We've got an integrator who wants an open-frame underwater ROV for one customer's site, a set of indoor freshwater tanks up to 15 m deep, lightly chlorinated. They expect two vehicles a year. It has to move and turn in every direction, do 0.5 m/s ahead, and run an hour at 100 W average without power from the shore. The charging bench there is for 14.8 V packs. The link is a 5 mm network cable with an ordinary network plug at the shore end, and people will haul the vehicle home by it, so allow 300 N from behind, above or the side. The pilot needs two live pictures looking level ahead, with light.

It goes through a 750 mm square hatch and sits on a shelf with 450 mm headroom. Keep it under 20 kg so two people can lift it easily. It will rub along concrete walls, and they'll turn it on its back at the tank side to work on it. If the power dies it must float up, and it must right itself from any attitude. They want to hang up to 1 kg of instruments (weight in water) low down amidships, and 0.1 kg at the bow. A person in the water must be able to stop all propellers by hand without killing the pictures. Sealed parts to IP68. The electronics must come out with hand tools and no cut cables.

This is a mid-priced product: sensible money, but no tooling that two a year can't pay back. We have a general machine shop with sheet metal and welding, and the usual suppliers for castings, mouldings, extrusions, cutting, printing, rubber, circuit boards and subsea fittings.

# The design

**What the tanks ask for**

- Pressure at 15 m: 1,000 × 9.81 × 15 = 147 kPa.
- Drag at 0.5 m/s, taking the whole 0.64 × 0.41 m front as solid with a coefficient of 1.2: 0.5 × 1,000 × 1.2 × 0.26 × 0.25 = 39 N.
- Energy: 100 Wh.
- Tether: 300 N from three sides.
- Stability: foam high, ballast low, and slightly more displacement than mass.

**Eight thrusters, and where the dry parts go**

I expect about 36 N ahead and 29 N astern from a 76 mm ducted propeller, still to be tested. Four thrusters point up and down at the corners, two fore and aft on the flanks, and two sideways at bow and stern.

| Choice | Alternative | Why it loses |
|---|---|---|
| Horizontal thrusters along and across | Four at 45° | They give 102 N ahead against 72 N, but I need 39 N. With power going as thrust to the 1.5, four at 13.8 N take about 19% more than two at 19.5 N |
| Two sideways thrusters at the ends | One amidships | The main housing fills that place |
| A separate box for each battery | Packs in the main housing | The tube grows by about 120 mm. Only 3.5 mm separates its front plate from the bow thruster's duct, and the stern thruster blocks the other end |
| Aluminium housing | Acrylic tube | At a 2 mm wall it buckles near 0.014 MPa, and it holds in the speed controllers' heat |

**One propeller drive, made eight times**

The propeller needs 0.4 N m at 3,600 rpm, or 0.4 × 377 = 151 W. The flooded brushless motor is rated at 0.4 N m with 0.5 N m peak, so there is no margin at full speed beyond the peak. It draws 17 A from a 30 A controller. There is no reducer and no shaft seal.

A 5 mm stainless shaft runs wet in two flanged polymer bushes. Ahead thrust presses the rotor base on one flange: 36 N / 57 mm² = 0.6 MPa. Astern, the shaft's head and a collar carry it. Four propellers are right-handed and four left-handed, so their torques cancel when a pair pushes the same way.

A corner thruster bends its 8 mm arm most beside the window's inner end, where about 22 mm of width remains: 36 × 114 / 230 mm³ = 18 MPa.

**Keeping 15 m of water out**

The housing tube is 160 mm across with a 2 mm wall and thick ends. Ignoring the ends' support, it buckles at 2 × 69,000 / 0.89 × (2/158)³ = 0.31 MPa, twice the working pressure. Each end plate carries two O-rings, squeezed 20%. All wet leads enter the rear plate through 16 keyed sockets, which differ in pin count or size for each kind of lead.

Each battery box is a milled cover on a milled base. The base's tub passes through the deck, which keeps the pack low. Its 2 mm floor sees 0.5 × 0.147 × (51.6/2)² = 49 MPa. A relief valve opens at 0.7 bar.

**Power and the hand stop**

Two packs of 14.8 V and 4.2 Ah hold 124 Wh. They are never joined: each feeds four motors, 4 × 17 = 68 A, through a 100 A fuse and a contactor. Either pack keeps the computer alive. Pulling the knob on the spine takes a magnet off a reed switch, which opens both contactors and leaves the computer running.

**Frame, walls and tether**

A 5 mm deck sits on two saddles between two 4 mm side plates that end in skids. The housing hangs in the saddles, held by straps from below. Four posts, the highest points at 407 mm, are legs when the vehicle lies on its back. Hoops guard the flank and stern thrusters, but they don't keep a swimmer's fingers out of the propellers. So all eight ducts have a grille at each end, which costs some thrust. The gaps are 6 mm at most and lie about 20 mm from the blades; ISO 13857 asks for 10 mm behind a slot of that width. The inlet grille is printed with the duct, and the outlet grille comes off with three screws to free the propeller. The motor's 15 mm plug can't pass the inlet grille, so it goes through a 16 mm bore in the pod, and its lead then slips out through a slot.

The tether's grip pulls on a bar swept aft between the side plates. Under an upward pull, each 16 × 8 mm leg taken alone as a cantilever sees 150 × 167 / 171 mm³ = 146 MPa, against 276 MPa yield. The lead between grip and plug stays slack.

**Floating up the right way**

Foam lies under and over the deck, and 16 steel bars lie in the skids. Without the gear floats I estimate 17.1 litres displaced against 16.8 kg, with the centre of buoyancy about 13 mm above the centre of mass: 16.8 × 9.81 × 0.013 = 2.1 N m of righting moment. The bars slide 25 mm either way for trim. Each weighs about 95 g in water.

Gear at the middle hangs under the housing, on a crossbar that comes with it and is strapped to the side plates' lower rims. Two gear floats carry it: 38 mm slabs under the side floats, on the same rods. The model shows them fitted. They come off with the gear, and the nuts then run up to the side floats. Gear lighter than 1 kg is made up to it with spare bars hung beside it. Crossbar, straps and spare bars aren't in the model yet.

**Making two a year**

Nothing needs a mould or a die.

| Pieces | Material | Process | What it asks of the shape |
|---|---|---|---|
| Deck, side plates, saddles, straps, tow bar | Aluminium 6061-T6 | Laser, then drilled and tapped | Flat plates, threads in faces and edges |
| Arms, thruster blocks, battery boxes, boom brackets | 6061-T6 | Milled | Corner radii, few set-ups |
| Housing tube, end plates, camera cans, bezels, motor parts | 6061-T6 | Turned | Seal faces about one axis |
| Ducts, outlet grilles, nose cones, propellers, camera cradles, pack liners | PA12 | Nylon powder printing | Free shapes, brass inserts for threads |
| Guard hoops, bridges, bow hook and brace | Acetal | Routed, tapped | Thick enough for M4 in the edge |
| Posts; spine | HDPE; ASA | Routed | Plate outlines |
| Floats | Rigid foam, 100 kg/m³ | Routed or turned | Blocks with pockets |
| Shafts; ballast bars | Stainless 316 | Turned; laser | Plain |
| Heat sink | 6063-T6 | Sawn angle, drilled | Stock section |
| Electronics tray; boards | Acrylic; FR4 | Laser; etched | Flat |

Bought: motor stators and magnet rings, bushes, speed controllers, computer, cameras, domes, lamps, packs, contactors, sensors, subsea plugs, seals and anodes.

**Cables and order of work**

The leads of the forward thrusters and the lamps run aft under the deck, through notches in the saddles, to the rear plate. I build thrusters, arms, guards, housing, camera pods and battery boxes on the bench, and vacuum-test the housing and the battery boxes. Then the frame goes together, followed by guards, arms, battery boxes, bow and stern floats, tow bar, pods, spine, side floats and gear floats. The housing goes in last from below, then the ballast and plugs. For service I take off any gear under the housing, draw the plugs, undo four strap screws and lower the housing out.

**Check against the brief**

| Target | Verdict |
|---|---|
| Every direction | Met by the layout |
| 0.5 m/s | To be tested with the grilles on: 72 N estimated without them, against 39 N |
| 1 h at 100 W, 14.8 V | Voltage met. Run time to be tested: 1.2 h on rated capacity, but only 0.8 × 124.3 / 100 = 0.99 h if a fifth of the charge stays in the packs, so they must grow, and their boxes with them |
| 15 m, IP68 | To be tested |
| 750 mm hatch, 450 mm headroom | Met: 661 × 642 × 407 mm without tether |
| Under 20 kg | About 16.8 kg by estimate, to be weighed. That is over my own specification of 14 kg, which must be raised to the weighed figure |
| 300 N tether pull | Bar met at 146 MPa; to be tested are the side plates, the cable itself and the stern thruster with its guard, on which a cable pulled straight up would bear. The cable needs a stated working load of at least 300 N, and the bar's M4 foot screws and that guard need a sum before release |
| 1 kg amidships | To be weighed in water, with slabs made longer toward the bow if the lift falls short, as thicker ones wouldn't come off the rods above the ballast bars: at 0.9 kg of lift per litre, the two gear floats carry 2 × 0.554 × 0.9 = 1.0 kg with the bars left on. They lie 6 mm aft of the middle, which sliding the bars 4 mm aft cancels. Taking off 1 kg of bars instead would leave 1 × 9.81 × 0.078 = 0.77 N m, because the bars lie 78 mm ahead of the middle, and tip the bow up by about 20° |
| 0.1 kg at the bow | To be tested; about 0.15 kg can be trimmed out, or 0.15 × 21 / 25 = 0.13 kg with gear amidships, which takes 4 mm of the bars' 25 mm |
| Floats up, rights itself | To be tested in water |
| Two level pictures, light | Met: two cameras, two lamps |
| Hand stop | Not shown yet: the knob cuts both rails, but a welded contactor would keep four propellers turning. The control board must stop their pulses too; to be tested |
| Electronics out uncut | Met: every lead unplugs from the housing |
| Wall contact | Met against a flat wall along a side: the hoops reach 321 mm from the middle, the arms 279 mm. Not met corner-on |
| Turned on its back | Met: stands on four posts |
| Network link | Met: 5 mm cable with an RJ45 plug ashore |
| Lightly chlorinated water | To be tested: anodising protects the frame, but zinc anodes do little in fresh water, so a freshwater alloy must replace them. Chlorine also attacks acetal and nitrile; their life at the site's dose must be worked out |
| Mid price | Not costed |

The trade-offs I accept, and one point still open:

- Full thrust empties a pack in 4.2 / 68 × 60 = 3.7 minutes.
- The sideways thrusters lie 55 mm apart in height, so a hard turn on them brings 36 × 0.055 = 2 N m of roll, which the vertical thrusters must cancel.
- The bow thruster has no hoop, and a corner-on knock can reach a vertical thruster's duct. This is the open point: the arms' rings must close round the ducts.
- The righting arm is short, so heavy gear carried high upsets it.

design.py (build123d, millimetres) builds the pieces and their assembly, and ends with product, the parts list, where each made piece names the folder of its shop programs. Its other words: bodies: what moves as one, the first standing still; joins: how the copies of a body hold; joints: a tree, each at 0 in the pose drawn; holds_by: the pair that keeps a setting, or hand, or load; stops: copies that meet at the end of a range; cables: drawn only; order: each copy with the way it comes from, and how far; show: about six seconds of the product at work; comes_out: pulls right out; yearly: how many are made in a year; spec: the ratings, loads, sizes and flows of such a product; drives: what moves each axis; balances: it walks, flies, swims or balances. Part 1 of 4:

FILE: design.py
"""Open-frame underwater robot with eight ducted thrusters. The bow points to -x, starboard is +y."""

from math import atan, cos, degrees, hypot, pi, radians, sin, sqrt, tan

from build123d import *


# ---------------------------------------------------------------- screws and seals
PITCH = {2.5: 0.45, 3: 0.5, 4: 0.7, 5: 0.8}  # ISO 261 coarse threads
CLEAR = {2.5: 2.9, 3: 3.4, 4: 4.5, 5: 5.5}  # ISO 273 medium holes
CAP_HEAD = {2.5: 4.5, 3: 5.5, 4: 7, 5: 8.5}  # ISO 4762
BUTTON_HEAD = {3: (5.7, 1.65), 4: (7.6, 2.2)}  # ISO 7380
KEY = {2.5: 2, 3: 2.5, 4: 3, 5: 4}
NUT = {3: (5.5, 2.4), 4: (7, 3.2), 5: (8, 4.7), 10: (16, 5), 20: (24, 4)}  # ISO 4032; M10 to ISO 4035, M20 a cable gland's lock nut
LOCK_NUT_H = {3: 4, 4: 5, 5: 6.2}  # ISO 10511
WAVE_T = 0.5  # DIN 137 M3
SINK_D = 9  # ISO 10642 M4
RUN_OUT = 3  # drilled beyond a blind thread
METAL_THREAD, PLASTIC_THREAD, SINK_THREAD = 9.5, 14, 6.5  # depths of blind M4 threads, and of the heat sink's M3
INSERT_L = {3: 5, 4: 6}
LEAD_IN = 0.5
GROOVE_W, GROOVE_DEPTH, FACE_CORD = 2.6, 1.55, 2  # face seals, 22% squeeze

# ---------------------------------------------------------------- thruster: axis z, nose to -z, pad to +x
DUCT_R, THROAT_R, DUCT_IN, DUCT_OUT = 48.5, 39, -22, 23
PAD_X, PAD_W, PAD_PITCH = 52, 28, 19  # four M3 on a 19 mm square
STRUT_T, STRUT_ANGLES = 3, (60, 180, 300)
POD_R, BASE_Z0, BASE_Z1, BASE_BORE = 20, -42, -30, 16  # the bore passes the motor's plug
CONE_L, CONE_SEAT = 30, 4
MOTOR_PCD, HEAD_POCKET = 27, 6.4
FLANGE_D, FLANGE_T, PILOT_L, SHOULDER_D = 36, 4, 2, 15
STATOR_D, STATOR_BORE, STATOR_Z0, STATOR_Z1 = 29, 12, -24, -8
LEAD_X, LEAD_D, LEAD_SLOT_W, LEAD_Z = 11.5, 6, 7, -36  # potted lead-out of the stator, and the open slots that it slides into
RING_D, RING_BORE, RING_Z1, AIR_GAP = 36, 33.6, -4, 0.4
SHAFT_D, SHAFT_L, BUSH_D, BUSH_L, BUSH_FLANGE_D, BUSH_FLANGE_T = 5, 45, 7, 5, 11, 1
SHAFT_SEAT_D, SHAFT_PRESS, SHAFT_HEAD_D, SHAFT_HEAD_T, SHAFT_GROOVE_D, SHAFT_GROOVE_W = 6, 0.035, 7.5, 1, 4, 3.4
END_PLAY, ROTOR_TOP, BOSS_D, BOSS_TOP, PROP_SCREW_X = 0.15, -1, 10, 4, 10
COLLAR_D, COLLAR_L = 12, 6
PROP_R, PROP_PITCH, HUB_R, HUB_Z0, HUB_SEAT, HUB_TIP = 38, 72, 20.5, -14, 5, 28
BLADE = ((17, 18, 3.6), (25, 26, 3), (32, 27, 2.4), (39, 16, 1.8))  # radius, chord, thickness
INLET_RINGS, INLET_RING_H = ((26, -29), (32, -27), (38, -25)), 4  # radius and z; the motor's lead passes ahead of them
GRILLE_BAR, GRILLE_T, GRILLE_H, GRILLE_DISC_R, OUTLET_RINGS = 2, 3, 10, 12, (34.5, 26.5, 18.5)  # gaps of 6 at most keep fingers out
GRILLE_SCREW_R, GRILLE_LUG_W, GRILLE_LUG_H, GRILLE_LUG_T = 47, 8, 10, 5
FLANGE_Z1 = BASE_Z1 + FLANGE_T
TUBE_Z0 = BASE_Z1 - PILOT_L
ROTOR_Z0 = STATOR_Z1 + BUSH_FLANGE_T + END_PLAY
COLLAR_Z0 = TUBE_Z0 - BUSH_FLANGE_T - END_PLAY - COLLAR_L

# ---------------------------------------------------------------- deck and gold arms
DECK_Z, DECK_T = 230, 5
DECK_TOP = DECK_Z + DECK_T
DECK_BOW, DECK_STERN, DECK_Y = -232, 205, 156
DECK_BOW_CUT, DECK_STERN_CUT = 49, 48
WELL_X0, WELL_X1, WELL_Y, BAY_X, BAY_Y = -138, 184, 80, 192, 40  # opening for the housing, and a bay in which its top plugs are drawn off
WAIST_X0, WAIST_X1, WAIST_Y = -34, 113, 72  # the opening narrows beside the battery tubs
HEAVE_X, HEAVE_Y = 262, 218
ARM_T, ARM_R, ARM_BORE_R, ARM_L, ARM_ROOT_W = 8, 61, 50, 146, 44
ARM_WAIST_X, ARM_WAIST_W, ARM_TINE_ANGLE, ARM_TIP_R = 88, 56, 146, 5
ARM_WINDOW = ((84, 17), (120, 14))
ARM_SCREWS = ((124, 19), (124, -19), (138, 12), (138, -12))
ARM_DOWELS, DOWEL_D, DOWEL_L, DOWEL_PLAY = ((132, 18), (132, -18)), 3, 10, 0.1  # ISO 2338
ARM_TOP = DECK_TOP + ARM_T
BLOCK_T, BLOCK_W, BLOCK_H, BLOCK_SCREW_Y, POST_SCREW_Y, POST_SCREW_Z = 12, 56, 32, 15.5, 22, (7, 25)
POST_T, POST_H, POST_FOOT_W, POST_FOOT_H, POST_WAIST_W, POST_WAIST_H, POST_TIP_W = 15, 164, 64, 36, 30, 88, 25

# ---------------------------------------------------------------- guards of the horizontal thrusters
SURGE_Y, SURGE_Z, STERN_X, STERN_Z = 256, DECK_Z - 29, 273, DECK_Z + 3
BOW_X = -186  # bow sway thruster under the deck
DUCT_SHIFT = 18  # duct behind the middle of its guard
HOOP_R, HOOP_W, HOOP_T, HOOP_GAP = 65, 8, 10, 102
BAR_D, BAR_X, BAR_BOSS_D, BAR_THREAD = 8, -59, 12, 12
BRIDGE_T, BRIDGE_W, BRIDGE_SCREW_Y = 12, 30, 9
STEM_W, STEM_SCREW_Y, STEM_HOLE_X = 36, 13, 80
PLUG_WAY_D = 17  # passes a thruster's plug
FOOT_X, FOOT_H, FOOT_SCREW_X = 89, 20, (73.5, 83.5)
HOOP_Z = (HOOP_GAP + HOOP_T) / 2

# ---------------------------------------------------------------- tether: its grip is hitched to a bar between the skids, far under the stern thruster
TOW_Z, TOW_T, TOW_W, TOW_FOOT_X, TOW_FOOT_L, TOW_FOOT_W, TOW_SCREW_PITCH = 95, 8, 16, 137, 32, 18, 22  # swept aft, so that the housing drops out ahead of it
TOW_X, TOW_BOSS_D, TOW_EYE_X, TOW_EYE_D, TOW_EYE_EDGE = 215, 34, 218, 12, 1.5
TETHER_D, GRIP_SLOPE = 5, 25  # under tow the grip points away from the vehicle's centre of mass
GRIP_EYE_D, GRIP_CORD, GRIP_REACH, GRIP_D, GRIP_L, GRIP_OFFSET = 13, 3, 60, 7, 90, 4  # braided sleeve that tightens under the pull
SHORE_PLUG_D, SHORE_PLUG_L = 13, 40
TOW_NEWTONS = 300

# ---------------------------------------------------------------- main housing
HULL_Z, HULL_D, HULL_WALL, HULL_X0, HULL_L, HULL_SEAT_D, HULL_SEAT_L = DECK_Z - 47, 160, 2, -128, 268, 156.8, 24
LIP_D, LIP_L, BAND_D, BAND_L, BAND_RAMP = 166, 11.5, 164, 21, 4  # thick ends: the bands lie in the saddles, and the lips stop against them
HULL_MOUTH_D, HULL_MOUTH_L, STEP_D, STEP_L = 157.8, 8, 157.6, 7.5  # the O-rings pass the screw holes unsqueezed
PLATE_D, PLATE_T, SPIGOT_D, SPIGOT_L, SPIGOT_BORE = 170, 6, 156.5, 23, 139
HULL_RING, HULL_CORD, HULL_GROOVE_D, HULL_GROOVE_W, HULL_GROOVES = 152, 2.5, 152.8, 3.3, (12.5, 18)
HULL_SCREW_AT, HULL_SCREW_ANGLES, HULL_THREAD_L = 5, (35, 145, 270), 5  # unevenly spaced, so that a plate goes on one way only
JACK_R, JACK_L, JACK_ANGLES = 81, 16, (30, 150, 270)  # these screws bear on the lip and draw both O-rings off their seat
HULL_PIN_D, HULL_PIN_L, HULL_PIN_HOLE_D = 4, 20, 4.2  # a dowel in the spine clocks the tube
HULL_X1, HULL_PIN_X = HULL_X0 + HULL_L, HULL_X0 + HULL_SCREW_AT
PORT_D, GLAND_RING, GLAND_AF = {10: 10.2, 20: 20.2}, {10: 12, 20: 22}, {10: 16, 20: 27}  # bulkhead fittings M10 and M20 x 1.5, by their thread
GLAND_CORD, GLAND_L, GLAND_HEX = 1.5, 18, 6
SOCKET_L, SOCKET_NOSE_D, SLEEVE_Z, SLEEVE_D, PLUG_END = 16, {10: 12, 20: 24}, 8, {10: 15, 20: 28}, {10: 34, 20: 55}  # from the wall's face
PORTS = {  # y, and height over the housing's axis; a socket spanner goes over each nut
    "heave aft starboard": (46, 35), "heave aft port": (-46, 35), "sway stern": (26, 22), "sway bow": (-26, 22),
    "surge starboard": (48, -31), "surge port": (-48, -31), "heave fore starboard": (26, -20), "heave fore port": (-26, -20),
    "battery starboard": (24, -47), "battery port": (-24, -47), "lamp starboard": (13, 1), "lamp port": (-13, 1),
    "camera starboard": (24, 52), "camera port": (-24, 52), "stop": (0, 57), "tether": (0, -57), "depth": (0, -20), "switch": (-57, 2)}
PORT_THREAD = {port: 20 if port.startswith("battery") else 10 for port in PORTS}
VENT_PORT = (-38, -44)  # in the front plate, to which no wire runs

# ---------------------------------------------------------------- lower frame
SADDLE_T, SADDLE_GAP, SADDLE_PLAY, ARCH_WEB, ARCH_FLAT, ARCH_ROOT_R = 8, 2, 0.5, 8, 26, 4
ARCH_R = BAND_D / 2 + ARCH_WEB
SADDLE_X = (HULL_X0 + LIP_L + SADDLE_PLAY + SADDLE_T / 2, HULL_X1 - LIP_L - SADDLE_PLAY - SADDLE_T / 2)
SIDE_Y, SIDE_T, SIDE_X0, SIDE_X1, SIDE_KNEE, SKID_X0, SKID_X1, SIDE_RIM = 151, 4, -126, 138, DECK_Z - 71, -150, 90, 13
FORE_LEG_W, MID_LEG_X, FORE_LEG_LEAN = 15, -25, degrees(atan((SIDE_X0 - SKID_X0) / SIDE_KNEE))
HAUNCH_X, HAUNCH_Z, HAUNCH_W, HAUNCH_NECK_W = 158, (80, 105), 46, 36  # the side plates' aft rim carries the tow bar
SADDLE_POST_W, SIDE_SCREW_Z, DECK_SCREW_Y, SPINE_SCREW_Y = 16, (HULL_Z - 15, HULL_Z + 15), (92, 112), 16
STRAP_W, EAR_Y, EAR_H, STRAP_SCREW_Y = 7, 106, 10, 98
WAY_Y0, WAY_Y1, NOTCH_DEPTH = 122, 146, 20  # cable way under the deck, outside the battery tubs; the saddles' notches pass the plugs
STEM_X = SURGE_Y - SIDE_Y - SIDE_T

# ---------------------------------------------------------------- electronics rack: x from RACK_X, heights from the housing's axis
RACK_X = HULL_X1 - 164
SINK_L, SINK_REACH, SINK_H, SINK_T, SINK_Z, SINK_SCREW_Y, SINK_SCREW_Z = 152, 80, 20, 3, -10, 73, 2
SINK_X1 = HULL_X1 - SPIGOT_L - RACK_X
ESC_X, ESC_Y, ESC_L, ESC_W, ESC_H, THERMAL_T, THERMAL_GAP = 96, (36, 12, -12, -36), 34, 18, 7, 1, 0.85
CLAMP_L, CLAMP_W, CLAMP_T, CLAMP_SCREW_Y = 116, 10, 3, 52
TRAY_T, TRAY_W, TRAY_X0, TRAY_X1, TRAY_GAP_X, TRAY_GAP_Y, TRAY_SCREW = 6, 144, -74, 74, 49, 54, (68, 63)
TRAY_SLOT = (-46, 63.5, 30, 8)  # x, y, length, width
DISC_D, DISC_T, DISC_TAB_W, DISC_WINDOWS = 155, 6, 60, ((20, 112, 48), (-42, 84, 36))  # windows: height over the axis, width, depth
TRAY_Z0 = SINK_Z - TRAY_T
SPACER_D, SPACER_L, BOARD_T, BOARD_R, BOARD_HOLE_D = 5, 5, 1.6, 3, 2.7
COMPUTER_AT, COMPUTER_L, COMPUTER_W = (-20, 30), 85, 56
COMPUTER_HOLES = [(x, y) for x in (-39, 19) for y in (-24.5, 24.5)]  # Raspberry Pi pattern, 58 x 49
CONTROL_AT, CONTROL_L, CONTROL_W = (-12, -29), 96, 56
CONTROL_HOLES = [(x, y) for x in (-44, 44) for y in (-24, 24)]
POWER_AT, POWER_L, POWER_W = (-52, 0), 42, 118
POWER_HOLES = [(x, y) for x in (-17, 17) for y in (-55, 55)]
THRUST_X, THRUST_Y, THRUST_L, THRUST_W = 9, 30, 78, 58  # a board for each pack and its four motors
THRUST_HOLES = [(x, y) for x in (-35, 35) for y in (-25, 25)]
CONTACTOR_X, CONTACTOR_W, CONTACTOR_H, BLADE_L, BLADE_PLAY = -10.5, 28, 30, 3.5, 0.4  # soldered into the thrust board
CONTACTOR_BLADES = {30: ((-8, 0), (1.2, 9.5)), 87: ((8, 0), (1.2, 9.5)), 86: ((0, 9), (1.6, 0.8)), 85: ((0, -9), (1.6, 0.8))}  # place and section, by terminal
IMU_Z, PROBE_Z = 57, -70  # on the disc: the compass far from the heavy leads, the leak probe in the bilge
MOTOR_PLUGS, XT60_PITCH, STUD_H = [(30, y) for y in (15, 5, -5, -15)], 7.2, 10  # on the thrust board
THRUST_PLUGS = {"plus": (-3, 22), "minus": (-3, -22), "link": (-32.5, 0)}
POWER_PLUGS = {"link starboard": (15, -9.5), "link port": (15, 9.5), "switch": (-14, 0), "stop": (15, 27), "lamp starboard": (15, -41), "lamp port": (15, 41),
               "computer": (-14, -44), "control": (0, 54)}
PULSE_PLUGS = [(x, y) for x in (38, 28) for y in (15, 5, -5, -15)]  # JST PH, on the control board
CONTROL_PLUGS = {"power": (-28, -22), "depth": (-12, 22), "inertial": (6, 22), "leak": (-28, 22), "computer": (-10, -22)}

# ---------------------------------------------------------------- battery boxes
BOX_X, BOX_Y, BOX_L, BOX_W, BOX_H, BOX_R, BOX_EDGE = 51, 110, 152, 58, 42, 9, 3
BOX_FLANGE_L, BOX_FLANGE_W, BOX_FLANGE_R, BOX_FLANGE_T, BOX_BASE_T = 176, 80, 20, 4, 6
BOX_WALL, BOX_SEAL_L, BOX_SEAL_W = 2, 154, 60
BOX_SCREWS = [(x, y) for x in (-63, -21, 21, 63) for y in (-35, 35)]
BOX_FIXINGS = [(x, y) for x in (-82.5, 82.5) for y in (-15, 15)]
SCALLOP_R, SCALLOP_DEPTH = 10, 5.5  # clears the aft saddle's arch; cut in both edges, so that a base fits either side
BOX_GLAND, BOX_GLAND_HEAD, BOX_GLAND_L, PACK_CABLE_D = (-6, 22), 22, 8, 13  # y and height in the aft end
BOX_VALVE, BOX_VALVE_HEAD = (-50, 27), 12  # x and height in the starboard wall
PACK_X, PACK_L, PACK_W, PACK_H, PACK_R, PACK_HEAD = -11.5, 118, 48, 31, 5, (14, 44, 9)  # its protection board lies on its fore end
PACK_SEAT, TUB_PLAY = 30, 0.7  # the pack lies in a tub that reaches through the deck, and leaves the cover to fuse, plug and leads
FUSE_AT, FUSE_L, FUSE_W, FUSE_H, FUSE_FOOT, FUSE_PITCH = (10, -7), 66, 26, 22, 4, 18  # covered holder for a MIDI fuse, ISO 8820-5 SF30
RIB_W, RIB_H, RIB_THREAD = 16, 6, 4.8  # the holder hangs on a rib of the water-cooled cover, 10 above the pack
LINK_X, LINK_Z, LINK_L, LINK_W, LINK_T, LINK_PITCH = 4.5, 19.5, 55, 27, 14, 10  # the pack's plug, on the cover's starboard wall
CUSHION_AT, CUSHION_L, CUSHION_W, CUSHION_T = (-56, 5), 41, 28, 13  # stands on end between pack and cover, and gives as the pack swells
LINER_GAP, LINER_WALL, LINER_FLOOR, LINER_H, LINER_PLAY = 0.3, 1.2, 1, 31, 0.3  # keeps the pack off the metal
BOX_CEILING, TUB_Z = BOX_H - BOX_WALL, DECK_TOP + BOX_BASE_T - PACK_SEAT - BOX_WALL
PACK_TOP = LINER_FLOOR - PACK_SEAT + PACK_H

# ---------------------------------------------------------------- camera pods (z = 0 at the bezel's face) and lamps
CAMERA_X, CAMERA_Y, CAMERA_Z, CAMERA_TILT = -232, 72, DECK_TOP + 99, 30
BEZEL_D, BEZEL_T, BEZEL_BORE, BEZEL_LAND_D, BEZEL_STEP, BEZEL_PCD = 92, 9, 54, 70, 2, 81
DOME_R, DOME_WALL, DOME_FLANGE_D, DOME_FLANGE_T = 25, 3, 68, 4
CAN_D, CAN_BORE, CAN_L, CAN_FLANGE_T, CAN_FLOOR, CAN_SEAL_D, CAN_GLAND_HEAD = 54, 50, 39, 5, 3, 58, 12
CAMERA_W, CAMERA_PITCH, CAMERA_BEHIND, LENS_D = 25, 21, 10, 14  # it looks level ahead, along the lamps' beams, from behind the dome's centre
KEY_X, KEY_D, KEY_DEPTH, PEG_X, PEG_D, PEG_H = -24.7, 3, 3.5, -36, 3, 3.5  # a notch clocks the spacer in the can, a peg the can in the cradle
CAN_Z0, DOME_Z, PEG_HOLE_D = -BEZEL_T - CAN_L, DOME_FLANGE_T - BEZEL_T, PEG_D + 0.4
CRADLE_D, CRADLE_L, CRADLE_FOOT, CRADLE_FOOT_X, CRADLE_FOOT_T, CRADLE_PLAY, CUP_FLOOR = 64, 26, (54, 60), 29, 10, 0.3, 6
CRADLE_SCREWS = ((12, 0), (45, 19), (45, -14))  # from below, the last one passes the bow thruster's grille
LAMP_D, LAMP_L, LAMP_X, LAMP_Y, LAMP_Z, LAMP_BAND_D, LAMP_BAND_X, LAMP_BAND_L = 30, 50, -28, 45, 36, 37, -2, 16  # on the cradle
LUG_W, LUG_REACH, SLIT = 16, 5, 2

# ---------------------------------------------------------------- spine, boom, guard plate and stop knob
SPINE_Z, SPINE_T, SPINE_X0, SPINE_X1, SPINE_W, SPINE_BULGE_W = HULL_Z + ARCH_R, 10, -142, 152, 52, 82
SPINE_TOP = SPINE_Z + SPINE_T
BOOM_Z, BOOM_Y, BOOM_D, BOOM_X0, BOOM_L, STAY_D, STAY_X0, STAY_L = DECK_TOP + 70, 23, 8, -292, 205, 6, -274, 190
YOKE_X, YOKE_W, HEEL_X, HEEL_W, YOKE_T, YOKE_TOP, YOKE_BAR_H, YOKE_FOOT_W, YOKE_SCREW_Y = -135, 120, -100, 68, 10, BOOM_Z + 9, 15, 40, 12
HOOK_X, HOOK_T, HOOK_Z0, HOOK_Z1, HOOK_HEAD_W, HOOK_HEAD_H, HOOK_W, HOOK_NECK_H = -266, 12, BOOM_Z - 202, BOOM_Z + 12, 60, 24, 48, 44
HOOK_SLOT_W, HOOK_SLOT_Z = 24, (HOOK_Z0 + 14, DECK_Z - 1)
BRACE_L, BRACE_W, BRACE_T, BRACE_SCREW_X, BRACE_SCREW_Y = 56, 44, 12, 42, 14  # from the hook to the deck
BRACE_X0 = HOOK_X + HOOK_T / 2
STAR_X, STAR_T, STAR_L, STAR_W, STAR_REACH, STAR_LEG_W, STAR_LIFT, STAR_HOLE_D = 38, 3, 56, 44, 33, 11, 12, 9
KNOB_X, KNOB_D, KNOB_H = 96, 38, 10
KNOB_NECK_D, KNOB_NECK_H = 22, 10  # fingers hook under the head
KNOB_SEAT_D, KNOB_STEM_L, KNOB_GROOVE_D, KNOB_GROOVE_Z = 17.5, 12, 14, -5  # 12% squeeze
MAGNET_D, MAGNET_L, MAGNET_SUNK, REED_D, REED_L, REED_DEPTH = 10, 10, 10, 6, 25, 43
MAGNET_SEAT_D, REED_SEAT_D = MAGNET_D + 0.2, REED_D + 0.2  # both are potted in epoxy; the magnet stands above the reed, and only draws away from it

# ---------------------------------------------------------------- floats and trim: foam as high, and ballast as low, as the frame allows
CAP_FLOAT_X, CAP_FLOAT_Y, CAP_FLOAT_D, CAP_FLOAT_H, CAP_FLOAT_EDGE, CAP_FLOAT_SEAT = -98, 116, 68, 52, 10, 44
FLOAT_X, FLOAT_Y, FLOAT_L, FLOAT_W, FLOAT_H, FLOAT_R = sum(SADDLE_X) / 2, 116, 226, 65, 47, 8  # two slabs under each battery tub
ROD_PITCH, ROD_L, WASHER_D, WASHER_T = 142, 167, 15, 1.2  # a rod at each end of the tub
GEAR_FLOAT_H = 38  # a removable slab under each side float carries gear amidships; it drops off the rods just above the ballast bars
TOP_FLOAT_X, TOP_FLOAT_L, TOP_FLOAT_W, TOP_FLOAT_H, TOP_FLOAT_R, KNOB_ROOM_D = 9.5, 210, 132, 35, HULL_D / 2 + 0.5, 22  # bonded under the spine
CHEEK_H, CHEEK_EDGE, CHEEK_GAP, TOP_FLOAT_CORNER = 20, 10, 1, 12  # it rises on both sides of the spine
BOW_FLOAT_X, BOW_FLOAT_W, BOW_FLOAT_H, BOW_FLOAT_SCREW = (-256, -172, -143), (76, 134), 62, (-158, 48)  # nose and body, under the boom
STERN_FLOAT_L, STERN_FLOAT_W, STERN_FLOAT_H, STERN_FLOAT_Y = 56, 50, 62, 112  # under the deck, against the aft saddle; they buoy up the plugs, their leads and the tow bar
WEIGHT_L, WEIGHT_W, WEIGHT_T, WEIGHT_HOLE_D, WEIGHT_PITCH, WEIGHT_COUNT = 84, 28, 6, 6.5, 64, 8  # bars inside each skid
WEIGHT_X, WEIGHT_Z, TRIM_TRAVEL, TRIM_SLOT_W = -78, 15, 50, 7  # the stacks slide in slots
SHIM_T, SHIM_COUNT = 0.5, 3  # shims of 9 g set buoyancy and list
INSULATOR_T, INSULATOR_D, INSULATOR_FLANGE_T = 1, 12, 1.5  # a strip and shoulder washers keep the steel off the skid
ANODE_Z, ANODE_L, ANODE_W, ANODE_T, ANODE_PITCH = 70, 50, 13, 6, 32  # in bare threads of each skid's fore leg, ahead of the floats' way in
LAMP_HOLE, CABLE_HOLE_D = (-152, 93), 20  # its grommet passes the lamp's plug

UP = (Align.CENTER, Align.CENTER, Align.MIN)
DOWN = (Align.CENTER, Align.CENTER, Align.MAX)
SIDES = (1, -1)


# ================================================================ features
def polar(r, angle):
    return r * cos(radians(angle)), r * sin(radians(angle))


def mirrored(half):
    """An outline from its half on the +y side."""
    return [*half, *((x, -y) for x, y in reversed(half))][::-1]


def facing(origin, normal):
    """A place on a face, with z out of the metal."""
    return Plane(origin, z_dir=normal).location


def bore(d, depth):
    Cylinder(d / 2, depth, align=DOWN, mode=Mode.SUBTRACT)


def blind_thread(m, depth):
    bore(m, depth)
    bore(m - PITCH[m], depth + RUN_OUT)


def countersunk(depth):
    bore(CLEAR[4], depth)
    Cone(CLEAR[4] / 2, SINK_D / 2, (SINK_D - CLEAR[4]) / 2, align=DOWN, mode=Mode.SUBTRACT)


def led_in(d, depth, lead=LEAD_IN):
    """A bore with a chamfered mouth."""
    bore(d, depth)
    Cone(d / 2, d / 2 + lead, lead, align=DOWN, mode=Mode.SUBTRACT)


def half_section(points):
    """The face to revolve about z, from (radius, z) corners."""
    with BuildSketch(Plane.XZ) as section:
        with BuildLine():
            Polyline(*points, close=True)
        make_face()
    return section.sketch


def inside_corners(sketch):
    """The corners of the outline at which a cutter leaves its radius."""
    face = sketch.face()
    share = lambda v: sum(face.is_inside((v.X + x, v.Y + y, 0)) for x, y in (polar(0.2, a) for a in range(3, 360, 10)))
    return [v for v in face.outer_wire().vertices() if share(v) > 19]


PAD_HOLES = [(u * PAD_PITCH / 2, v * PAD_PITCH / 2) for u in SIDES for v in SIDES]
BASE_SCREWS = [polar(MOTOR_PCD / 2, a) for a in (45, 225)]
CONE_SCREWS = [polar(MOTOR_PCD / 2, a) for a in (135, 315)]
PROP_SCREWS = [(s * PROP_SCREW_X, 0) for s in SIDES]
GRILLE_SCREWS = [polar(GRILLE_SCREW_R, a) for a in STRUT_ANGLES]


# ================================================================ thruster
def grille_lugs():
    """Ears outside the duct's wall, on its outlet end."""
    with BuildSketch(Plane.XY.offset(DUCT_OUT)) as lugs:
        with PolarLocations(GRILLE_SCREW_R, 3, start_angle=STRUT_ANGLES[0]):
            Circle(GRILLE_LUG_W / 2)
            Rectangle(GRILLE_SCREW_R - THROAT_R - 3, GRILLE_LUG_W, align=(Align.MAX, Align.CENTER))
    return lugs.sketch


def make_outlet_grille():
    """It stands on the duct's end and reaches past the turning hub."""
    with BuildPart() as grille:
        with BuildSketch(Plane.XY.offset(DUCT_OUT)):
            Circle(THROAT_R + 4.5)
            Circle(THROAT_R + 2, mode=Mode.SUBTRACT)
        extrude(amount=GRILLE_H)
        extrude(grille_lugs(), GRILLE_LUG_T)
        with BuildSketch(Plane.XY.offset(DUCT_OUT + GRILLE_H - GRILLE_T)):
            for r in OUTLET_RINGS:
                Circle(r + GRILLE_BAR / 2)
                Circle(r - GRILLE_BAR / 2, mode=Mode.SUBTRACT)
            Circle(GRILLE_DISC_R)
            with PolarLocations((GRILLE_DISC_R + THROAT_R + 2) / 2, 9):
                Rectangle(THROAT_R + 4 - GRILLE_DISC_R, GRILLE_BAR)
        extrude(amount=GRILLE_T)
        with Locations(*((x, y, DUCT_OUT + GRILLE_LUG_T) for x, y in GRILLE_SCREWS)):
            bore(CLEAR[3], GRILLE_LUG_T)
    return grille.part


def make_duct():
    with BuildPart() as duct:
        with BuildSketch(Plane.XZ):
            with BuildLine():
                nose, crest, throat = (DUCT_R - 3.5, DUCT_IN), (DUCT_R, DUCT_IN + 8), (THROAT_R, DUCT_IN + 14)
                Spline(nose, crest, tangents=((1, 0), (0, 1)))
                TangentArc(crest, (THROAT_R + 4.5, DUCT_OUT), tangent=(0, 1))
                Polyline((THROAT_R + 4.5, DUCT_OUT), (THROAT_R + 2, DUCT_OUT), (THROAT_R, DUCT_OUT - 13), throat)
                Spline(throat, nose, tangents=((0, -1), (1, 0)))
            make_face()
        revolve(axis=Axis.Z)
        with Locations((PAD_X, 0, 0)):
            Box(PAD_X - THROAT_R - 3, PAD_W, PAD_W, align=(Align.MAX, Align.CENTER, Align.CENTER))
        with Locations((0, 0, BASE_Z0)):
            Cylinder(POD_R, BASE_Z1 - BASE_Z0, align=UP, rotation=(0, 0, 20))
        strut = half_section([(POD_R - 2, BASE_Z0 + 1), (DUCT_R - 3, DUCT_IN - 4), (DUCT_R - 3, DUCT_IN + 6),
                              (THROAT_R, DUCT_IN + 6), (POD_R - 2, BASE_Z1 - 1)])
        for angle in STRUT_ANGLES:
            extrude(strut.rotate(Axis.Z, angle), STRUT_T / 2, both=True)
        rib = half_section([(POD_R - 1, BASE_Z1 - 2.5), (DUCT_R - 3, DUCT_IN + 1), (DUCT_R - 3, DUCT_IN + 5), (POD_R - 1, BASE_Z1 - 0.5)])
        for angle in (a + turn for a in STRUT_ANGLES for turn in (-40, 40)):
            extrude(rib.rotate(Axis.Z, angle), GRILLE_BAR / 2, both=True)
        for r, z in INLET_RINGS:
            r0, r1, z0, z1 = r - GRILLE_BAR / 2, r + GRILLE_BAR / 2, z - INLET_RING_H / 2, z + INLET_RING_H / 2
            revolve(half_section([(r0, z0), (r1, z0), (r1, z1), (r0, z1)]), Axis.Z)
        extrude(grille_lugs(), -GRILLE_LUG_H)
        with Locations((0, 0, BASE_Z1)):
            led_in(BASE_BORE, BASE_Z1 - BASE_Z0)
            with Locations(*BASE_SCREWS, *CONE_SCREWS):
                bore(CLEAR[3], BASE_Z1 - BASE_Z0)
            Box(POD_R + 1, LEAD_SLOT_W, BASE_Z1 - BASE_Z0, align=(Align.MIN, Align.CENTER, Align.MAX), mode=Mode.SUBTRACT)
        with Locations(*(facing((PAD_X, y, z), (1, 0, 0)) for y, z in PAD_HOLES), *((x, y, DUCT_OUT) for x, y in GRILLE_SCREWS)):
            bore(4, INSERT_L[3] + 2)
    return duct.part


def make_nose_cone():
    with BuildPart() as cone:
        with BuildSketch(Plane.XZ):
            with BuildLine():
                Spline((POD_R, BASE_Z0), (POD_R * 0.7, BASE_Z0 - CONE_L * 0.65), (0, BASE_Z0 - CONE_L), tangents=((0, -1), (-1, 0)))
                Polyline((0, BASE_Z0 - CONE_L), (0, BASE_Z0), (POD_R, BASE_Z0))
            make_face()
        revolve(axis=Axis.Z)
        with Locations((0, 0, BASE_Z0)):
            bore(BASE_BORE, 3)
            with Locations(*BASE_SCREWS):
                bore(HEAD_POCKET, 3.5)
            with Locations(*CONE_SCREWS):
                bore(CLEAR[3], CONE_SEAT)
        with Locations(*((x, y, BASE_Z0 - CONE_SEAT) for x, y in CONE_SCREWS)):
            bore(HEAD_POCKET, CONE_L)
    return cone.part


def propeller(hand):
    with BuildPart() as blade:
        for r, chord, thickness in BLADE:
            with BuildSketch(Plane.YZ.offset(r)):
                Ellipse(chord / 2, thickness / 2, rotation=hand * degrees(atan(PROP_PITCH / (2 * pi * r))))
        loft()
        Cylinder(PROP_R, 40, rotation=(0, 0, 180), mode=Mode.INTERSECT)
    with BuildPart() as screw:
        with BuildSketch(Plane.XZ):
            with BuildLine():
                Polyline((0, HUB_TIP), (0, HUB_Z0), (HUB_R, HUB_Z0), (HUB_R, HUB_SEAT + 4))
                Spline((HUB_R, HUB_SEAT + 4), (HUB_R * 0.6, HUB_TIP - 5), (0, HUB_TIP), tangents=((0, 1), (-1, 0)))
            make_face()
        revolve(axis=Axis.Z)
        for angle in STRUT_ANGLES:
            add(blade.part.rotate(Axis.Z, angle))
        with Locations(facing((0, 0, HUB_Z0), (0, 0, -1))):
            led_in(RING_D + 0.6, ROTOR_TOP - HUB_Z0)
        with Locations(facing((0, 0, ROTOR_TOP), (0, 0, -1))):
            led_in(BOSS_D + 0.3, BOSS_TOP - ROTOR_TOP + SHAFT_HEAD_T + 0.5)
        with Locations(*((x, y, HUB_SEAT) for x, y in PROP_SCREWS)):
            bore(CLEAR[3], HUB_SEAT - ROTOR_TOP)
            Cylinder(HEAD_POCKET / 2, HUB_TIP, align=UP, mode=Mode.SUBTRACT)
    return screw.part


def make_right_propeller():
    return propeller(1)


def make_left_propeller():
    return propeller(-1)


TUBE_R = STATOR_BORE / 2 - 0.03  # bond line under the stator
BEARING_TUBE_FRONT = [(TUBE_R - LEAD_IN, STATOR_Z1), (TUBE_R, STATOR_Z1 - LEAD_IN), (TUBE_R, STATOR_Z0), (SHOULDER_D / 2, STATOR_Z0),
                      (SHOULDER_D / 2, FLANGE_Z1), (FLANGE_D / 2, FLANGE_Z1)]
PILOT_R = BASE_BORE / 2 - 0.15
BEARING_TUBE_BACK = [(PILOT_R - LEAD_IN, TUBE_Z0), (PILOT_R, TUBE_Z0 + LEAD_IN), (PILOT_R, BASE_Z1), (FLANGE_D / 2, BASE_Z1)]


def lead_slot():
    """Open to the flange's rim, so that the stator slides on with its cable."""
    with BuildSketch(Plane.XY.offset(BASE_Z1)) as slot:
        SlotCenterPoint((FLANGE_D / 2, 0), (LEAD_X, 0), LEAD_SLOT_W)
    return slot.sketch


def make_bearing_tube():
    with BuildPart() as tube:
        seat = [(BUSH_D / 2 + LEAD_IN, TUBE_Z0), (BUSH_D / 2, TUBE_Z0 + LEAD_IN), (BUSH_D / 2, STATOR_Z1 - LEAD_IN), (BUSH_D / 2 + LEAD_IN, STATOR_Z1)]
        revolve(half_section([*BEARING_TUBE_FRONT, *reversed(BEARING_TUBE_BACK), *seat]), Axis.Z)
        with Locations((0, 0, FLANGE_Z1)):
            with Locations(*BASE_SCREWS, *CONE_SCREWS):
                bore(3, FLANGE_T)
        extrude(lead_slot(), FLANGE_T, mode=Mode.SUBTRACT)
    return tube.part


SPIGOT_R = RING_BORE / 2 + 0.02  # knurled, and pressed into the magnet ring
ROTOR_FRONT = [(SPIGOT_R - LEAD_IN, ROTOR_Z0), (SPIGOT_R, ROTOR_Z0 + LEAD_IN), (SPIGOT_R, RING_Z1), (RING_D / 2, RING_Z1)]
ROTOR_BACK = [(BOSS_D / 2 - LEAD_IN, BOSS_TOP), (BOSS_D / 2, BOSS_TOP - LEAD_IN), (BOSS_D / 2, ROTOR_TOP), (RING_D / 2, ROTOR_TOP)]


def make_rotor_base():
    with BuildPart() as base:
        seat = [(SHAFT_SEAT_D / 2, BOSS_TOP), (SHAFT_SEAT_D / 2, ROTOR_Z0 + LEAD_IN), (SHAFT_SEAT_D / 2 + LEAD_IN, ROTOR_Z0)]
        revolve(half_section([*ROTOR_FRONT, *reversed(ROTOR_BACK), *seat]), Axis.Z)
        with Locations(*((x, y, ROTOR_TOP) for x, y in PROP_SCREWS)):
            bore(3, ROTOR_TOP - ROTOR_Z0)
    return base.part


SHAFT_Z0, SHAFT_Z1, SHAFT_GROOVE_Z = BOSS_TOP - SHAFT_L, BOSS_TOP + SHAFT_HEAD_T, COLLAR_Z0 + COLLAR_L / 2
PRESS_R = (SHAFT_SEAT_D + SHAFT_PRESS) / 2
SHAFT_OUTSIDE = [(SHAFT_D / 2 - LEAD_IN, SHAFT_Z0), (SHAFT_D / 2, SHAFT_Z0 + LEAD_IN), (SHAFT_D / 2, ROTOR_Z0 + LEAD_IN), (PRESS_R, ROTOR_Z0 + 3 * LEAD_IN),
                 (PRESS_R, BOSS_TOP), (SHAFT_HEAD_D / 2, BOSS_TOP)]


def make_shaft():
    """Its head and the collar's screw in its groove take the thrust astern."""
    z0, z1 = SHAFT_GROOVE_Z - SHAFT_GROOVE_W / 2, SHAFT_GROOVE_Z + SHAFT_GROOVE_W / 2
    with BuildPart() as shaft:
        revolve(half_section([(0, SHAFT_Z0), *SHAFT_OUTSIDE, (SHAFT_HEAD_D / 2, SHAFT_Z1), (0, SHAFT_Z1)]), Axis.Z)
        revolve(half_section([(SHAFT_GROOVE_D / 2, z0), (SHAFT_D, z0), (SHAFT_D, z1), (SHAFT_GROOVE_D / 2, z1)]), Axis.Z, mode=Mode.SUBTRACT)
    return shaft.part


COLLAR_BORE = SHAFT_D + 0.1


def make_collar():
    with BuildPart() as collar:
        Cylinder(COLLAR_D / 2, COLLAR_L, align=UP)
        with Locations((0, 0, COLLAR_L)):
            bore(COLLAR_BORE, COLLAR_L)
        with Locations(facing((0, COLLAR_D / 2, COLLAR_L / 2), (0, 1, 0))):
            bore(3, COLLAR_D / 2)
    return collar.part


def make_stator():
    with BuildPart() as stator:
        with BuildSketch(Plane.XY.offset(STATOR_Z0)):
            Circle(STATOR_D / 2)
            with PolarLocations(STATOR_D / 2, 9, start_angle=20):
                Rectangle(6, 1.6, mode=Mode.SUBTRACT)
            Circle(STATOR_BORE / 2, mode=Mode.SUBTRACT)
        extrude(amount=STATOR_Z1 - STATOR_Z0)
        with Locations((LEAD_X, 0, STATOR_Z0)):
            Cylinder(LEAD_D / 2 - 0.1, STATOR_Z0 - LEAD_Z + LEAD_D / 2, align=DOWN)
    return stator.part


def make_magnet_ring():
    with BuildPart() as ring:
        with BuildSketch(Plane.XY.offset(STATOR_Z0)):
            Circle(RING_BORE / 2)
            Circle(STATOR_D / 2 + AIR_GAP, mode=Mode.SUBTRACT)
            with PolarLocations(STATOR_D / 2, 12, start_angle=15):
                Rectangle(6, 1.5, mode=Mode.SUBTRACT)
        extrude(amount=STATOR_Z1 - STATOR_Z0)
        with BuildSketch(Plane.XY.offset(STATOR_Z0)):
            Circle(RING_D / 2)
            Circle(RING_BORE / 2, mode=Mode.SUBTRACT)
        extrude(amount=RING_Z1 - STATOR_Z0)
    return ring.part


def make_bush():
    inner, outer = SHAFT_D / 2 + 0.04, BUSH_D / 2 + 0.025  # runs on the shaft, pressed into the tube
    with BuildPart() as bush:
        revolve(half_section([(inner, -BUSH_L), (outer, -BUSH_L), (outer, 0), (BUSH_FLANGE_D / 2, 0),
                              (BUSH_FLANGE_D / 2, BUSH_FLANGE_T), (inner, BUSH_FLANGE_T)]), Axis.Z)
    return bush.part


# ================================================================ arms, posts and guards
BLOCK_FIXINGS = [(PAD_X + BLOCK_T / 2, s * BLOCK_SCREW_Y) for s in SIDES]
POST_PAD_HOLES = [(u, BLOCK_H / 2 + v) for u, v in PAD_HOLES]
POST_SCREWS = [(s * POST_SCREW_Y, z) for s in SIDES for z in POST_SCREW_Z]


def make_arm():
    waist = (ARM_WAIST_X, ARM_WAIST_W / 2)
    touch = degrees(atan(waist[1] / waist[0]) + atan(sqrt(hypot(*waist) ** 2 - ARM_R ** 2) / ARM_R))
    with BuildPart() as arm:
        with BuildSketch() as plan:
            with BuildLine():
                Polyline(*mirrored([polar(ARM_R, touch), waist, (ARM_L, ARM_ROOT_W / 2)]))
                ThreePointArc(polar(ARM_R, touch), (-ARM_R, 0), polar(ARM_R, -touch))
            make_face()
            fillet([v for v in plan.vertices() if abs(v.X - ARM_WAIST_X) < 0.1], 30)
            fillet(plan.vertices().group_by(Axis.X)[-1], 6)
            Circle(ARM_BORE_R, mode=Mode.SUBTRACT)
            Polygon((0, 0), polar(2 * ARM_R, ARM_TINE_ANGLE), polar(2 * ARM_R, -ARM_TINE_ANGLE), align=None, mode=Mode.SUBTRACT)
            fillet([v for v in plan.vertices() if v.X < -ARM_BORE_R / 2], ARM_TIP_R)
            with BuildSketch(mode=Mode.SUBTRACT) as window:
                Polygon(*mirrored(ARM_WINDOW), align=None)
                fillet(window.vertices(), 6)
            with Locations(*ARM_SCREWS, *BLOCK_FIXINGS):
                Circle(CLEAR[4] / 2, mode=Mode.SUBTRACT)
            with Locations(*ARM_DOWELS):
                Circle((DOWEL_D + DOWEL_PLAY) / 2, mode=Mode.SUBTRACT)
        extrude(amount=ARM_T)
    return arm.part


def make_thruster_block():
    with BuildPart() as block:
        with BuildSketch() as face:
            Rectangle(BLOCK_W, BLOCK_H, align=(Align.CENTER, Align.MIN))
            fillet(face.vertices().group_by(Axis.Y)[-1], 5)
            with Locations(*POST_PAD_HOLES):
                Circle(CLEAR[3] / 2, mode=Mode.SUBTRACT)
            with Locations(*POST_SCREWS):
                Circle(2, mode=Mode.SUBTRACT)
        extrude(amount=BLOCK_T)
        with Locations(*(facing((s * BLOCK_SCREW_Y, 0, BLOCK_T / 2), (0, -1, 0)) for s in SIDES)):
            blind_thread(4, METAL_THREAD)
    return block.part


def make_post():
    half = [(POST_FOOT_W / 2, 0), (POST_FOOT_W / 2, POST_FOOT_H), (POST_WAIST_W / 2, POST_WAIST_H), (POST_TIP_W / 2, POST_H)]
    with BuildPart() as post:
        with BuildSketch() as face:
            Polygon(*half, *((-x, y) for x, y in reversed(half)), align=None)
            fillet([v for v in face.vertices() if 1 < v.Y < POST_H - 1], 25)
            fillet(face.vertices().group_by(Axis.Y)[-1], 9)
            with Locations(*POST_PAD_HOLES):
                Circle(HEAD_POCKET / 2, mode=Mode.SUBTRACT)  # the thruster's screws bear on the block
            with Locations(*POST_SCREWS):
                Circle(CLEAR[4] / 2, mode=Mode.SUBTRACT)
        extrude(amount=POST_T)
    return post.part


BRIDGE_SCREWS = [(PAD_X + BRIDGE_T / 2, s * BRIDGE_SCREW_Y) for s in SIDES]


def hoop_face(reach, y0, y1):
    """A guard ring with a seat for the bridge, and a foot that runs out to x = reach between y0 and y1."""
    with BuildSketch() as face:
        Circle(HOOP_R)
        with Locations((PAD_X, y0)):
            Rectangle(reach - PAD_X, y1 - y0, align=Align.MIN)
        with BuildSketch(mode=Mode.SUBTRACT) as room:
            Circle(HOOP_R - HOOP_W)
            with Locations((PAD_X - 1, 0)):
                Rectangle(HOOP_R, 2 * HOOP_R, align=(Align.MIN, Align.CENTER), mode=Mode.SUBTRACT)
            with Locations((BAR_X + BAR_BOSS_D / 2, 0)):
                Rectangle(HOOP_R, 2 * HOOP_R, align=(Align.MAX, Align.CENTER), mode=Mode.SUBTRACT)
            fillet(room.vertices(), 12)
        fillet([v for v in inside_corners(face.sketch_local) if abs(v.Y) > 5], 8)
        if abs(y1) < 5:
            fillet(inside_corners(face.sketch_local), 3)  # beside the deck's edge
        with Locations(*BRIDGE_SCREWS, (BAR_X, 0)):
            Circle(CLEAR[4] / 2, mode=Mode.SUBTRACT)
    return face.sketch


def make_side_hoop():
    with BuildPart() as hoop:
        extrude(hoop_face(STEM_X, -STEM_W / 2, STEM_W / 2), HOOP_T)
        with Locations((STEM_HOLE_X, 0, HOOP_T)):
            bore(PLUG_WAY_D, HOOP_T)
        with Locations(*(facing((STEM_X, s * STEM_SCREW_Y, HOOP_T / 2), (1, 0, 0)) for s in SIDES)):
            blind_thread(4, PLASTIC_THREAD)
    return hoop.part


FOOT_Y = STERN_Z - DECK_TOP


def make_stern_hoop():
    with BuildPart() as hoop:
        extrude(hoop_face(FOOT_X, FOOT_Y - FOOT_H, FOOT_Y), HOOP_T)
        with Locations(*(facing((x, FOOT_Y, HOOP_T / 2), (0, 1, 0)) for x in FOOT_SCREW_X)):
            blind_thread(4, PLASTIC_THREAD)
    return hoop.part


def make_guard_bar():
    with BuildPart() as bar:
        Cylinder(BAR_D / 2, HOOP_GAP)
        with Locations(*(facing((0, 0, s * HOOP_GAP / 2), (0, 0, s)) for s in SIDES)):
            blind_thread(4, BAR_THREAD)
    return bar.part


TOW_SCREW_X = [TOW_FOOT_X + s * TOW_SCREW_PITCH / 2 for s in (-1, 1)]


def make_tow_bar():
    foot_y = SIDE_Y - TOW_FOOT_W / 2
    with BuildPart() as bar:
        with BuildSketch() as plan:
            for s in SIDES:
                SlotCenterPoint(((TOW_X + TOW_FOOT_X) / 2, s * foot_y / 2), (TOW_X, 0), TOW_W)
                with Locations((TOW_FOOT_X, s * foot_y)):
                    RectangleRounded(TOW_FOOT_L, TOW_FOOT_W, 2)
            with Locations((TOW_X, 0)):
                Circle(TOW_BOSS_D / 2)
            fillet(inside_corners(plan.sketch_local), 6)
        extrude(amount=TOW_T / 2, both=True)
        with Locations(*(facing((TOW_EYE_X, 0, s * TOW_T / 2), (0, 0, s)) for s in SIDES)):
            led_in(TOW_EYE_D, TOW_T, TOW_EYE_EDGE)
        with Locations(*(facing((x, s * SIDE_Y, 0), (0, s, 0)) for s in SIDES for x in TOW_SCREW_X)):
            blind_thread(4, METAL_THREAD)
    return bar.part


def make_cable_grip():
    """Its eye lies about y, and its sleeve beside the eye's leg."""
    ring = (GRIP_EYE_D + GRIP_CORD) / 2
    with BuildPart() as grip:
        Torus(ring, GRIP_CORD / 2, rotation=(90, 0, 0))
        with Locations((0, 0, -ring)):
            Cylinder(GRIP_CORD / 2 - 0.2, GRIP_REACH, align=DOWN)
        with Locations((GRIP_OFFSET, 0, -GRIP_REACH)):
            Cylinder(GRIP_D / 2, GRIP_L, align=DOWN)
            bore(TETHER_D, GRIP_L)
    return grip.part


def make_shore_plug():
    r = SHORE_PLUG_D / 2
    with BuildPart() as boot:
        revolve(half_section([(0, 0), (r - 3, 0), (r, SHORE_PLUG_L * 0.4), (r, SHORE_PLUG_L), (0, SHORE_PLUG_L)]), Axis.Z)
    return boot.part


def make_bridge():
    with BuildPart() as bridge:
        with BuildSketch():
            Rectangle(HOOP_GAP, BRIDGE_W)
            with Locations(*((DUCT_SHIFT + u, v) for u, v in PAD_HOLES)):
                Circle(CLEAR[3] / 2, mode=Mode.SUBTRACT)
            with Locations((DUCT_SHIFT + LEAD_Z, 0)):
                Circle(PLUG_WAY_D / 2, mode=Mode.SUBTRACT)
        extrude(amount=BRIDGE_T)
        with Locations(*(facing((s * HOOP_GAP / 2, v * BRIDGE_SCREW_Y, BRIDGE_T / 2), (s, 0, 0)) for s in SIDES for v in SIDES)):
            blind_thread(4, PLASTIC_THREAD)
    return bridge.part


# ================================================================ frame
CORNERS = ((-1, 1), (1, 1), (1, -1), (-1, -1))
ARMS = [Plane((u * HEAVE_X, v * HEAVE_Y, DECK_TOP), x_dir=(-u, -v, 0), z_dir=(0, 0, 1)).location for u, v in CORNERS]
ARM_FIXINGS, DECK_DOWELS = ([tuple((arm * Pos(at)).position)[:2] for arm in ARMS for at in holes] for holes in (ARM_SCREWS, ARM_DOWELS))
SADDLE_FIXINGS = [(x, s * y) for x in SADDLE_X for s in SIDES for y in DECK_SCREW_Y]
BOX_ON_DECK = [(BOX_X + x, s * BOX_Y + y) for s in SIDES for x, y in BOX_FIXINGS]
CRADLE_FIXINGS = [(CAMERA_X + x, s * (CAMERA_Y + y)) for s in SIDES for x, y in CRADLE_SCREWS]
FOOT_FIXINGS = [(STERN_X - x, s * HOOP_Z) for s in SIDES for x in FOOT_SCREW_X]
BRACE_FIXINGS = [(BRACE_X0 + BRACE_SCREW_X, s * BRACE_SCREW_Y) for s in SIDES]
CABLE_HOLES, BOW_FLOAT_FIXINGS = ([(x, s * y) for s in SIDES] for x, y in (LAMP_HOLE, BOW_FLOAT_SCREW))
CAP_FLOATS = [(CAP_FLOAT_X, s * CAP_FLOAT_Y) for s in SIDES]
STERN_FLOATS = [(SADDLE_X[1] + (SADDLE_T + STERN_FLOAT_L) / 2, s * STERN_FLOAT_Y) for s in SIDES]
RODS = [(BOX_X + PACK_X + u * ROD_PITCH / 2, s * BOX_Y) for u in (-1, 1) for s in SIDES]


def make_deck():
    half = [(DECK_BOW, DECK_Y - DECK_BOW_CUT), (DECK_BOW + DECK_BOW_CUT, DECK_Y), (DECK_STERN - DECK_STERN_CUT, DECK_Y), (DECK_STERN, DECK_Y - DECK_STERN_CUT)]
    with BuildPart() as deck:
        with BuildSketch() as plan:
            Polygon(*mirrored(half), align=None)
            fillet(plan.vertices(), 10)
            with BuildSketch(mode=Mode.SUBTRACT) as well:
                waist = [(WAIST_X0, WELL_Y), (WAIST_X0, WAIST_Y), (WAIST_X1, WAIST_Y), (WAIST_X1, WELL_Y)]
                Polygon(*mirrored([(WELL_X0, WELL_Y), *waist, (WELL_X1, WELL_Y), (WELL_X1, BAY_Y), (BAY_X, BAY_Y)]), align=None)
                fillet(well.vertices(), 3)
            with Locations(*((BOX_X + PACK_X, s * BOX_Y) for s in SIDES)):
                RectangleRounded(*round_pack(TUB_OFFSET + TUB_PLAY), mode=Mode.SUBTRACT)
            with Locations(*CABLE_HOLES):
                Circle(CABLE_HOLE_D / 2, mode=Mode.SUBTRACT)
            with Locations(*((BOW_X + u, DUCT_SHIFT + v) for u, v in PAD_HOLES)):
                Circle(CLEAR[3] / 2, mode=Mode.SUBTRACT)
            with Locations(*CRADLE_FIXINGS, *FOOT_FIXINGS):
                Circle(CLEAR[4] / 2, mode=Mode.SUBTRACT)
            with Locations(*ARM_FIXINGS, *BRACE_FIXINGS, *CAP_FLOATS, *BOW_FLOAT_FIXINGS, *STERN_FLOATS):
                Circle(2, mode=Mode.SUBTRACT)
            with Locations(*DECK_DOWELS):
                Circle(DOWEL_D / 2, mode=Mode.SUBTRACT)
            with Locations(*RODS):
                Circle(2.5, mode=Mode.SUBTRACT)
        extrude(amount=DECK_T)
        with Locations(*((x, y, DECK_T) for x, y in SADDLE_FIXINGS), *(facing((x, y, 0), (0, 0, -1)) for x, y in BOX_ON_DECK)):
            countersunk(DECK_T)
    return deck.part


SIDE_FIXINGS = [(x, z) for x in SADDLE_X for z in SIDE_SCREW_Z]
STEM_FIXINGS = [(u * HOOP_Z, SURGE_Z + v * STEM_SCREW_Y) for u in SIDES for v in SIDES]
TOW_FIXINGS = [(x, TOW_Z) for x in TOW_SCREW_X]


def fore_leg(z, inset):
    """A point on a side plate's leaning fore leg, so far behind its edge."""
    return SKID_X0 + z * tan(radians(FORE_LEG_LEAN)) + inset, z


ANODE_AT = fore_leg(ANODE_Z, FORE_LEG_W / 2)
ANODE_HOLES = [(s * ANODE_PITCH / 2, 0) for s in SIDES]
ANODE_FIXINGS = [fore_leg(ANODE_Z + u * cos(radians(FORE_LEG_LEAN)), FORE_LEG_W / 2) for u, _ in ANODE_HOLES]
WEIGHT_HOLES = [(s * WEIGHT_PITCH / 2, 0) for s in SIDES]

def make_side_plate():
    rim, top = SIDE_RIM, DECK_Z - 0.5  # the deck bears on the saddles only
    sill, lintel = 2 * WEIGHT_Z, SIDE_KNEE - rim / 2
    windows = [[(x0, SIDE_KNEE + rim / 2), (x1, SIDE_KNEE + rim / 2), (x1, DECK_Z - rim), (x0, DECK_Z - rim)]
               for x0, x1 in ((SADDLE_X[0] + rim, -HOOP_Z - rim), (rim - HOOP_Z, HOOP_Z - rim), (HOOP_Z + rim, SADDLE_X[1] - rim))]
    haunch = [(SKID_X1, sill), *((HAUNCH_X - HAUNCH_W, z) for z in HAUNCH_Z), (SIDE_X1 - HAUNCH_NECK_W, lintel)]
    windows += [[fore_leg(sill, FORE_LEG_W), (MID_LEG_X - rim / 2, sill), (MID_LEG_X - rim / 2, lintel), fore_leg(lintel, FORE_LEG_W)],
                [(MID_LEG_X + rim / 2, sill), *haunch, (MID_LEG_X + rim / 2, lintel)]]
    with BuildPart() as plate:
        with BuildSketch() as face:
            Polygon((SKID_X0, 0), (SKID_X1, 0), *((HAUNCH_X, z) for z in HAUNCH_Z), (SIDE_X1, SIDE_KNEE), (SIDE_X1, top), (SIDE_X0, top), (SIDE_X0, SIDE_KNEE), align=None)
            fillet([v for v in face.vertices() if v.Y < top - 1], 20)
            for corners in windows:
                with BuildSketch(mode=Mode.SUBTRACT) as window:
                    Polygon(*corners, align=None)
                    fillet(window.vertices(), 10)
            with Locations(*SIDE_FIXINGS, *STEM_FIXINGS, *TOW_FIXINGS):
                Circle(CLEAR[4] / 2, mode=Mode.SUBTRACT)
            with Locations(*ANODE_FIXINGS):
                Circle(2, mode=Mode.SUBTRACT)
            with Locations(*((WEIGHT_X + x, WEIGHT_Z) for x, _ in WEIGHT_HOLES)):
                SlotCenterToCenter(TRIM_TRAVEL, TRIM_SLOT_W, mode=Mode.SUBTRACT)
        extrude(amount=SIDE_T)
    return plate.part


def make_saddle():
    top, post = DECK_Z - HULL_Z, SIDE_Y - SADDLE_POST_W
    with BuildPart() as saddle:
        with BuildSketch() as face:
            Circle(ARCH_R)
            Polygon((-ARCH_FLAT, ARCH_R), polar(ARCH_R - 1, 125), polar(ARCH_R - 1, 55), (ARCH_FLAT, ARCH_R), align=None)
            with Locations((0, SADDLE_GAP)):
                Rectangle(2 * SIDE_Y, top - SADDLE_GAP, align=(Align.CENTER, Align.MIN))
                Rectangle(2 * post, ARCH_R + SADDLE_GAP, align=(Align.CENTER, Align.MAX), mode=Mode.SUBTRACT)
            with Locations(*((s * (SIDE_Y + post) / 2, top) for s in SIDES)):
                Rectangle(SADDLE_POST_W, DECK_Z - SIDE_KNEE, align=(Align.CENTER, Align.MAX))
            fillet([v for v in face.vertices() if abs(v.Y - top) < 0.1 and abs(v.X) < ARCH_R], ARCH_ROOT_R)
            Circle(BAND_D / 2, mode=Mode.SUBTRACT)
            with Locations(*((s * (WAY_Y0 + WAY_Y1) / 2, top) for s in SIDES)):
                RectangleRounded(WAY_Y1 - WAY_Y0, 2 * NOTCH_DEPTH, 5, mode=Mode.SUBTRACT)
        extrude(amount=SADDLE_T / 2, both=True)
        with Locations(*(facing((s * y, top, 0), (0, 1, 0)) for s in SIDES for y in DECK_SCREW_Y),
                       *(facing((s * SIDE_Y, z - HULL_Z, 0), (s, 0, 0)) for s in SIDES for z in SIDE_SCREW_Z),
                       *(facing((s * STRAP_SCREW_Y, SADDLE_GAP, 0), (0, -1, 0)) for s in SIDES)):
            blind_thread(4, METAL_THREAD)
        with Locations(*(facing((s * SPINE_SCREW_Y, ARCH_R, 0), (0, 1, 0)) for s in SIDES)):
            bore(4, 12)
    return saddle.part


def make_strap():
    with BuildPart() as strap:
        with BuildSketch() as face:
            Circle(BAND_D / 2 + STRAP_W)
            Rectangle(2 * EAR_Y, EAR_H, align=(Align.CENTER, Align.MAX))
            Rectangle(2 * EAR_Y, BAND_D, align=(Align.CENTER, Align.MIN), mode=Mode.SUBTRACT)
            fillet(inside_corners(face.sketch_local), 5)
            Circle(BAND_D / 2, mode=Mode.SUBTRACT)
        extrude(amount=SADDLE_T / 2, both=True)
        with Locations(*(facing((s * STRAP_SCREW_Y, 0, 0), (0, 1, 0)) for s in SIDES)):
            bore(CLEAR[4], EAR_H)
    return strap.part


# ================================================================ main housing
HULL_BORE = HULL_D - 2 * HULL_WALL
HULL_SEAT = [(HULL_MOUTH_D / 2, 0), (HULL_MOUTH_D / 2, -HULL_MOUTH_L), (HULL_SEAT_D / 2, -HULL_MOUTH_L - 2), (HULL_SEAT_D / 2, -HULL_SEAT_L), (HULL_BORE / 2, -HULL_SEAT_L - 1)]


HULL_END = [(LIP_D / 2, 0), (LIP_D / 2, -LIP_L), (BAND_D / 2, -LIP_L), (BAND_D / 2, -BAND_L), (HULL_D / 2, -BAND_L - BAND_RAMP)]
LIP_HOLES = [(a, z, d) for z in (HULL_SCREW_AT, HULL_L - HULL_SCREW_AT) for a, d in (*((a, CLEAR[3]) for a in HULL_SCREW_ANGLES), (90, HULL_PIN_HOLE_D))]
LIP_WALL = (LIP_D - HULL_MOUTH_D) / 2
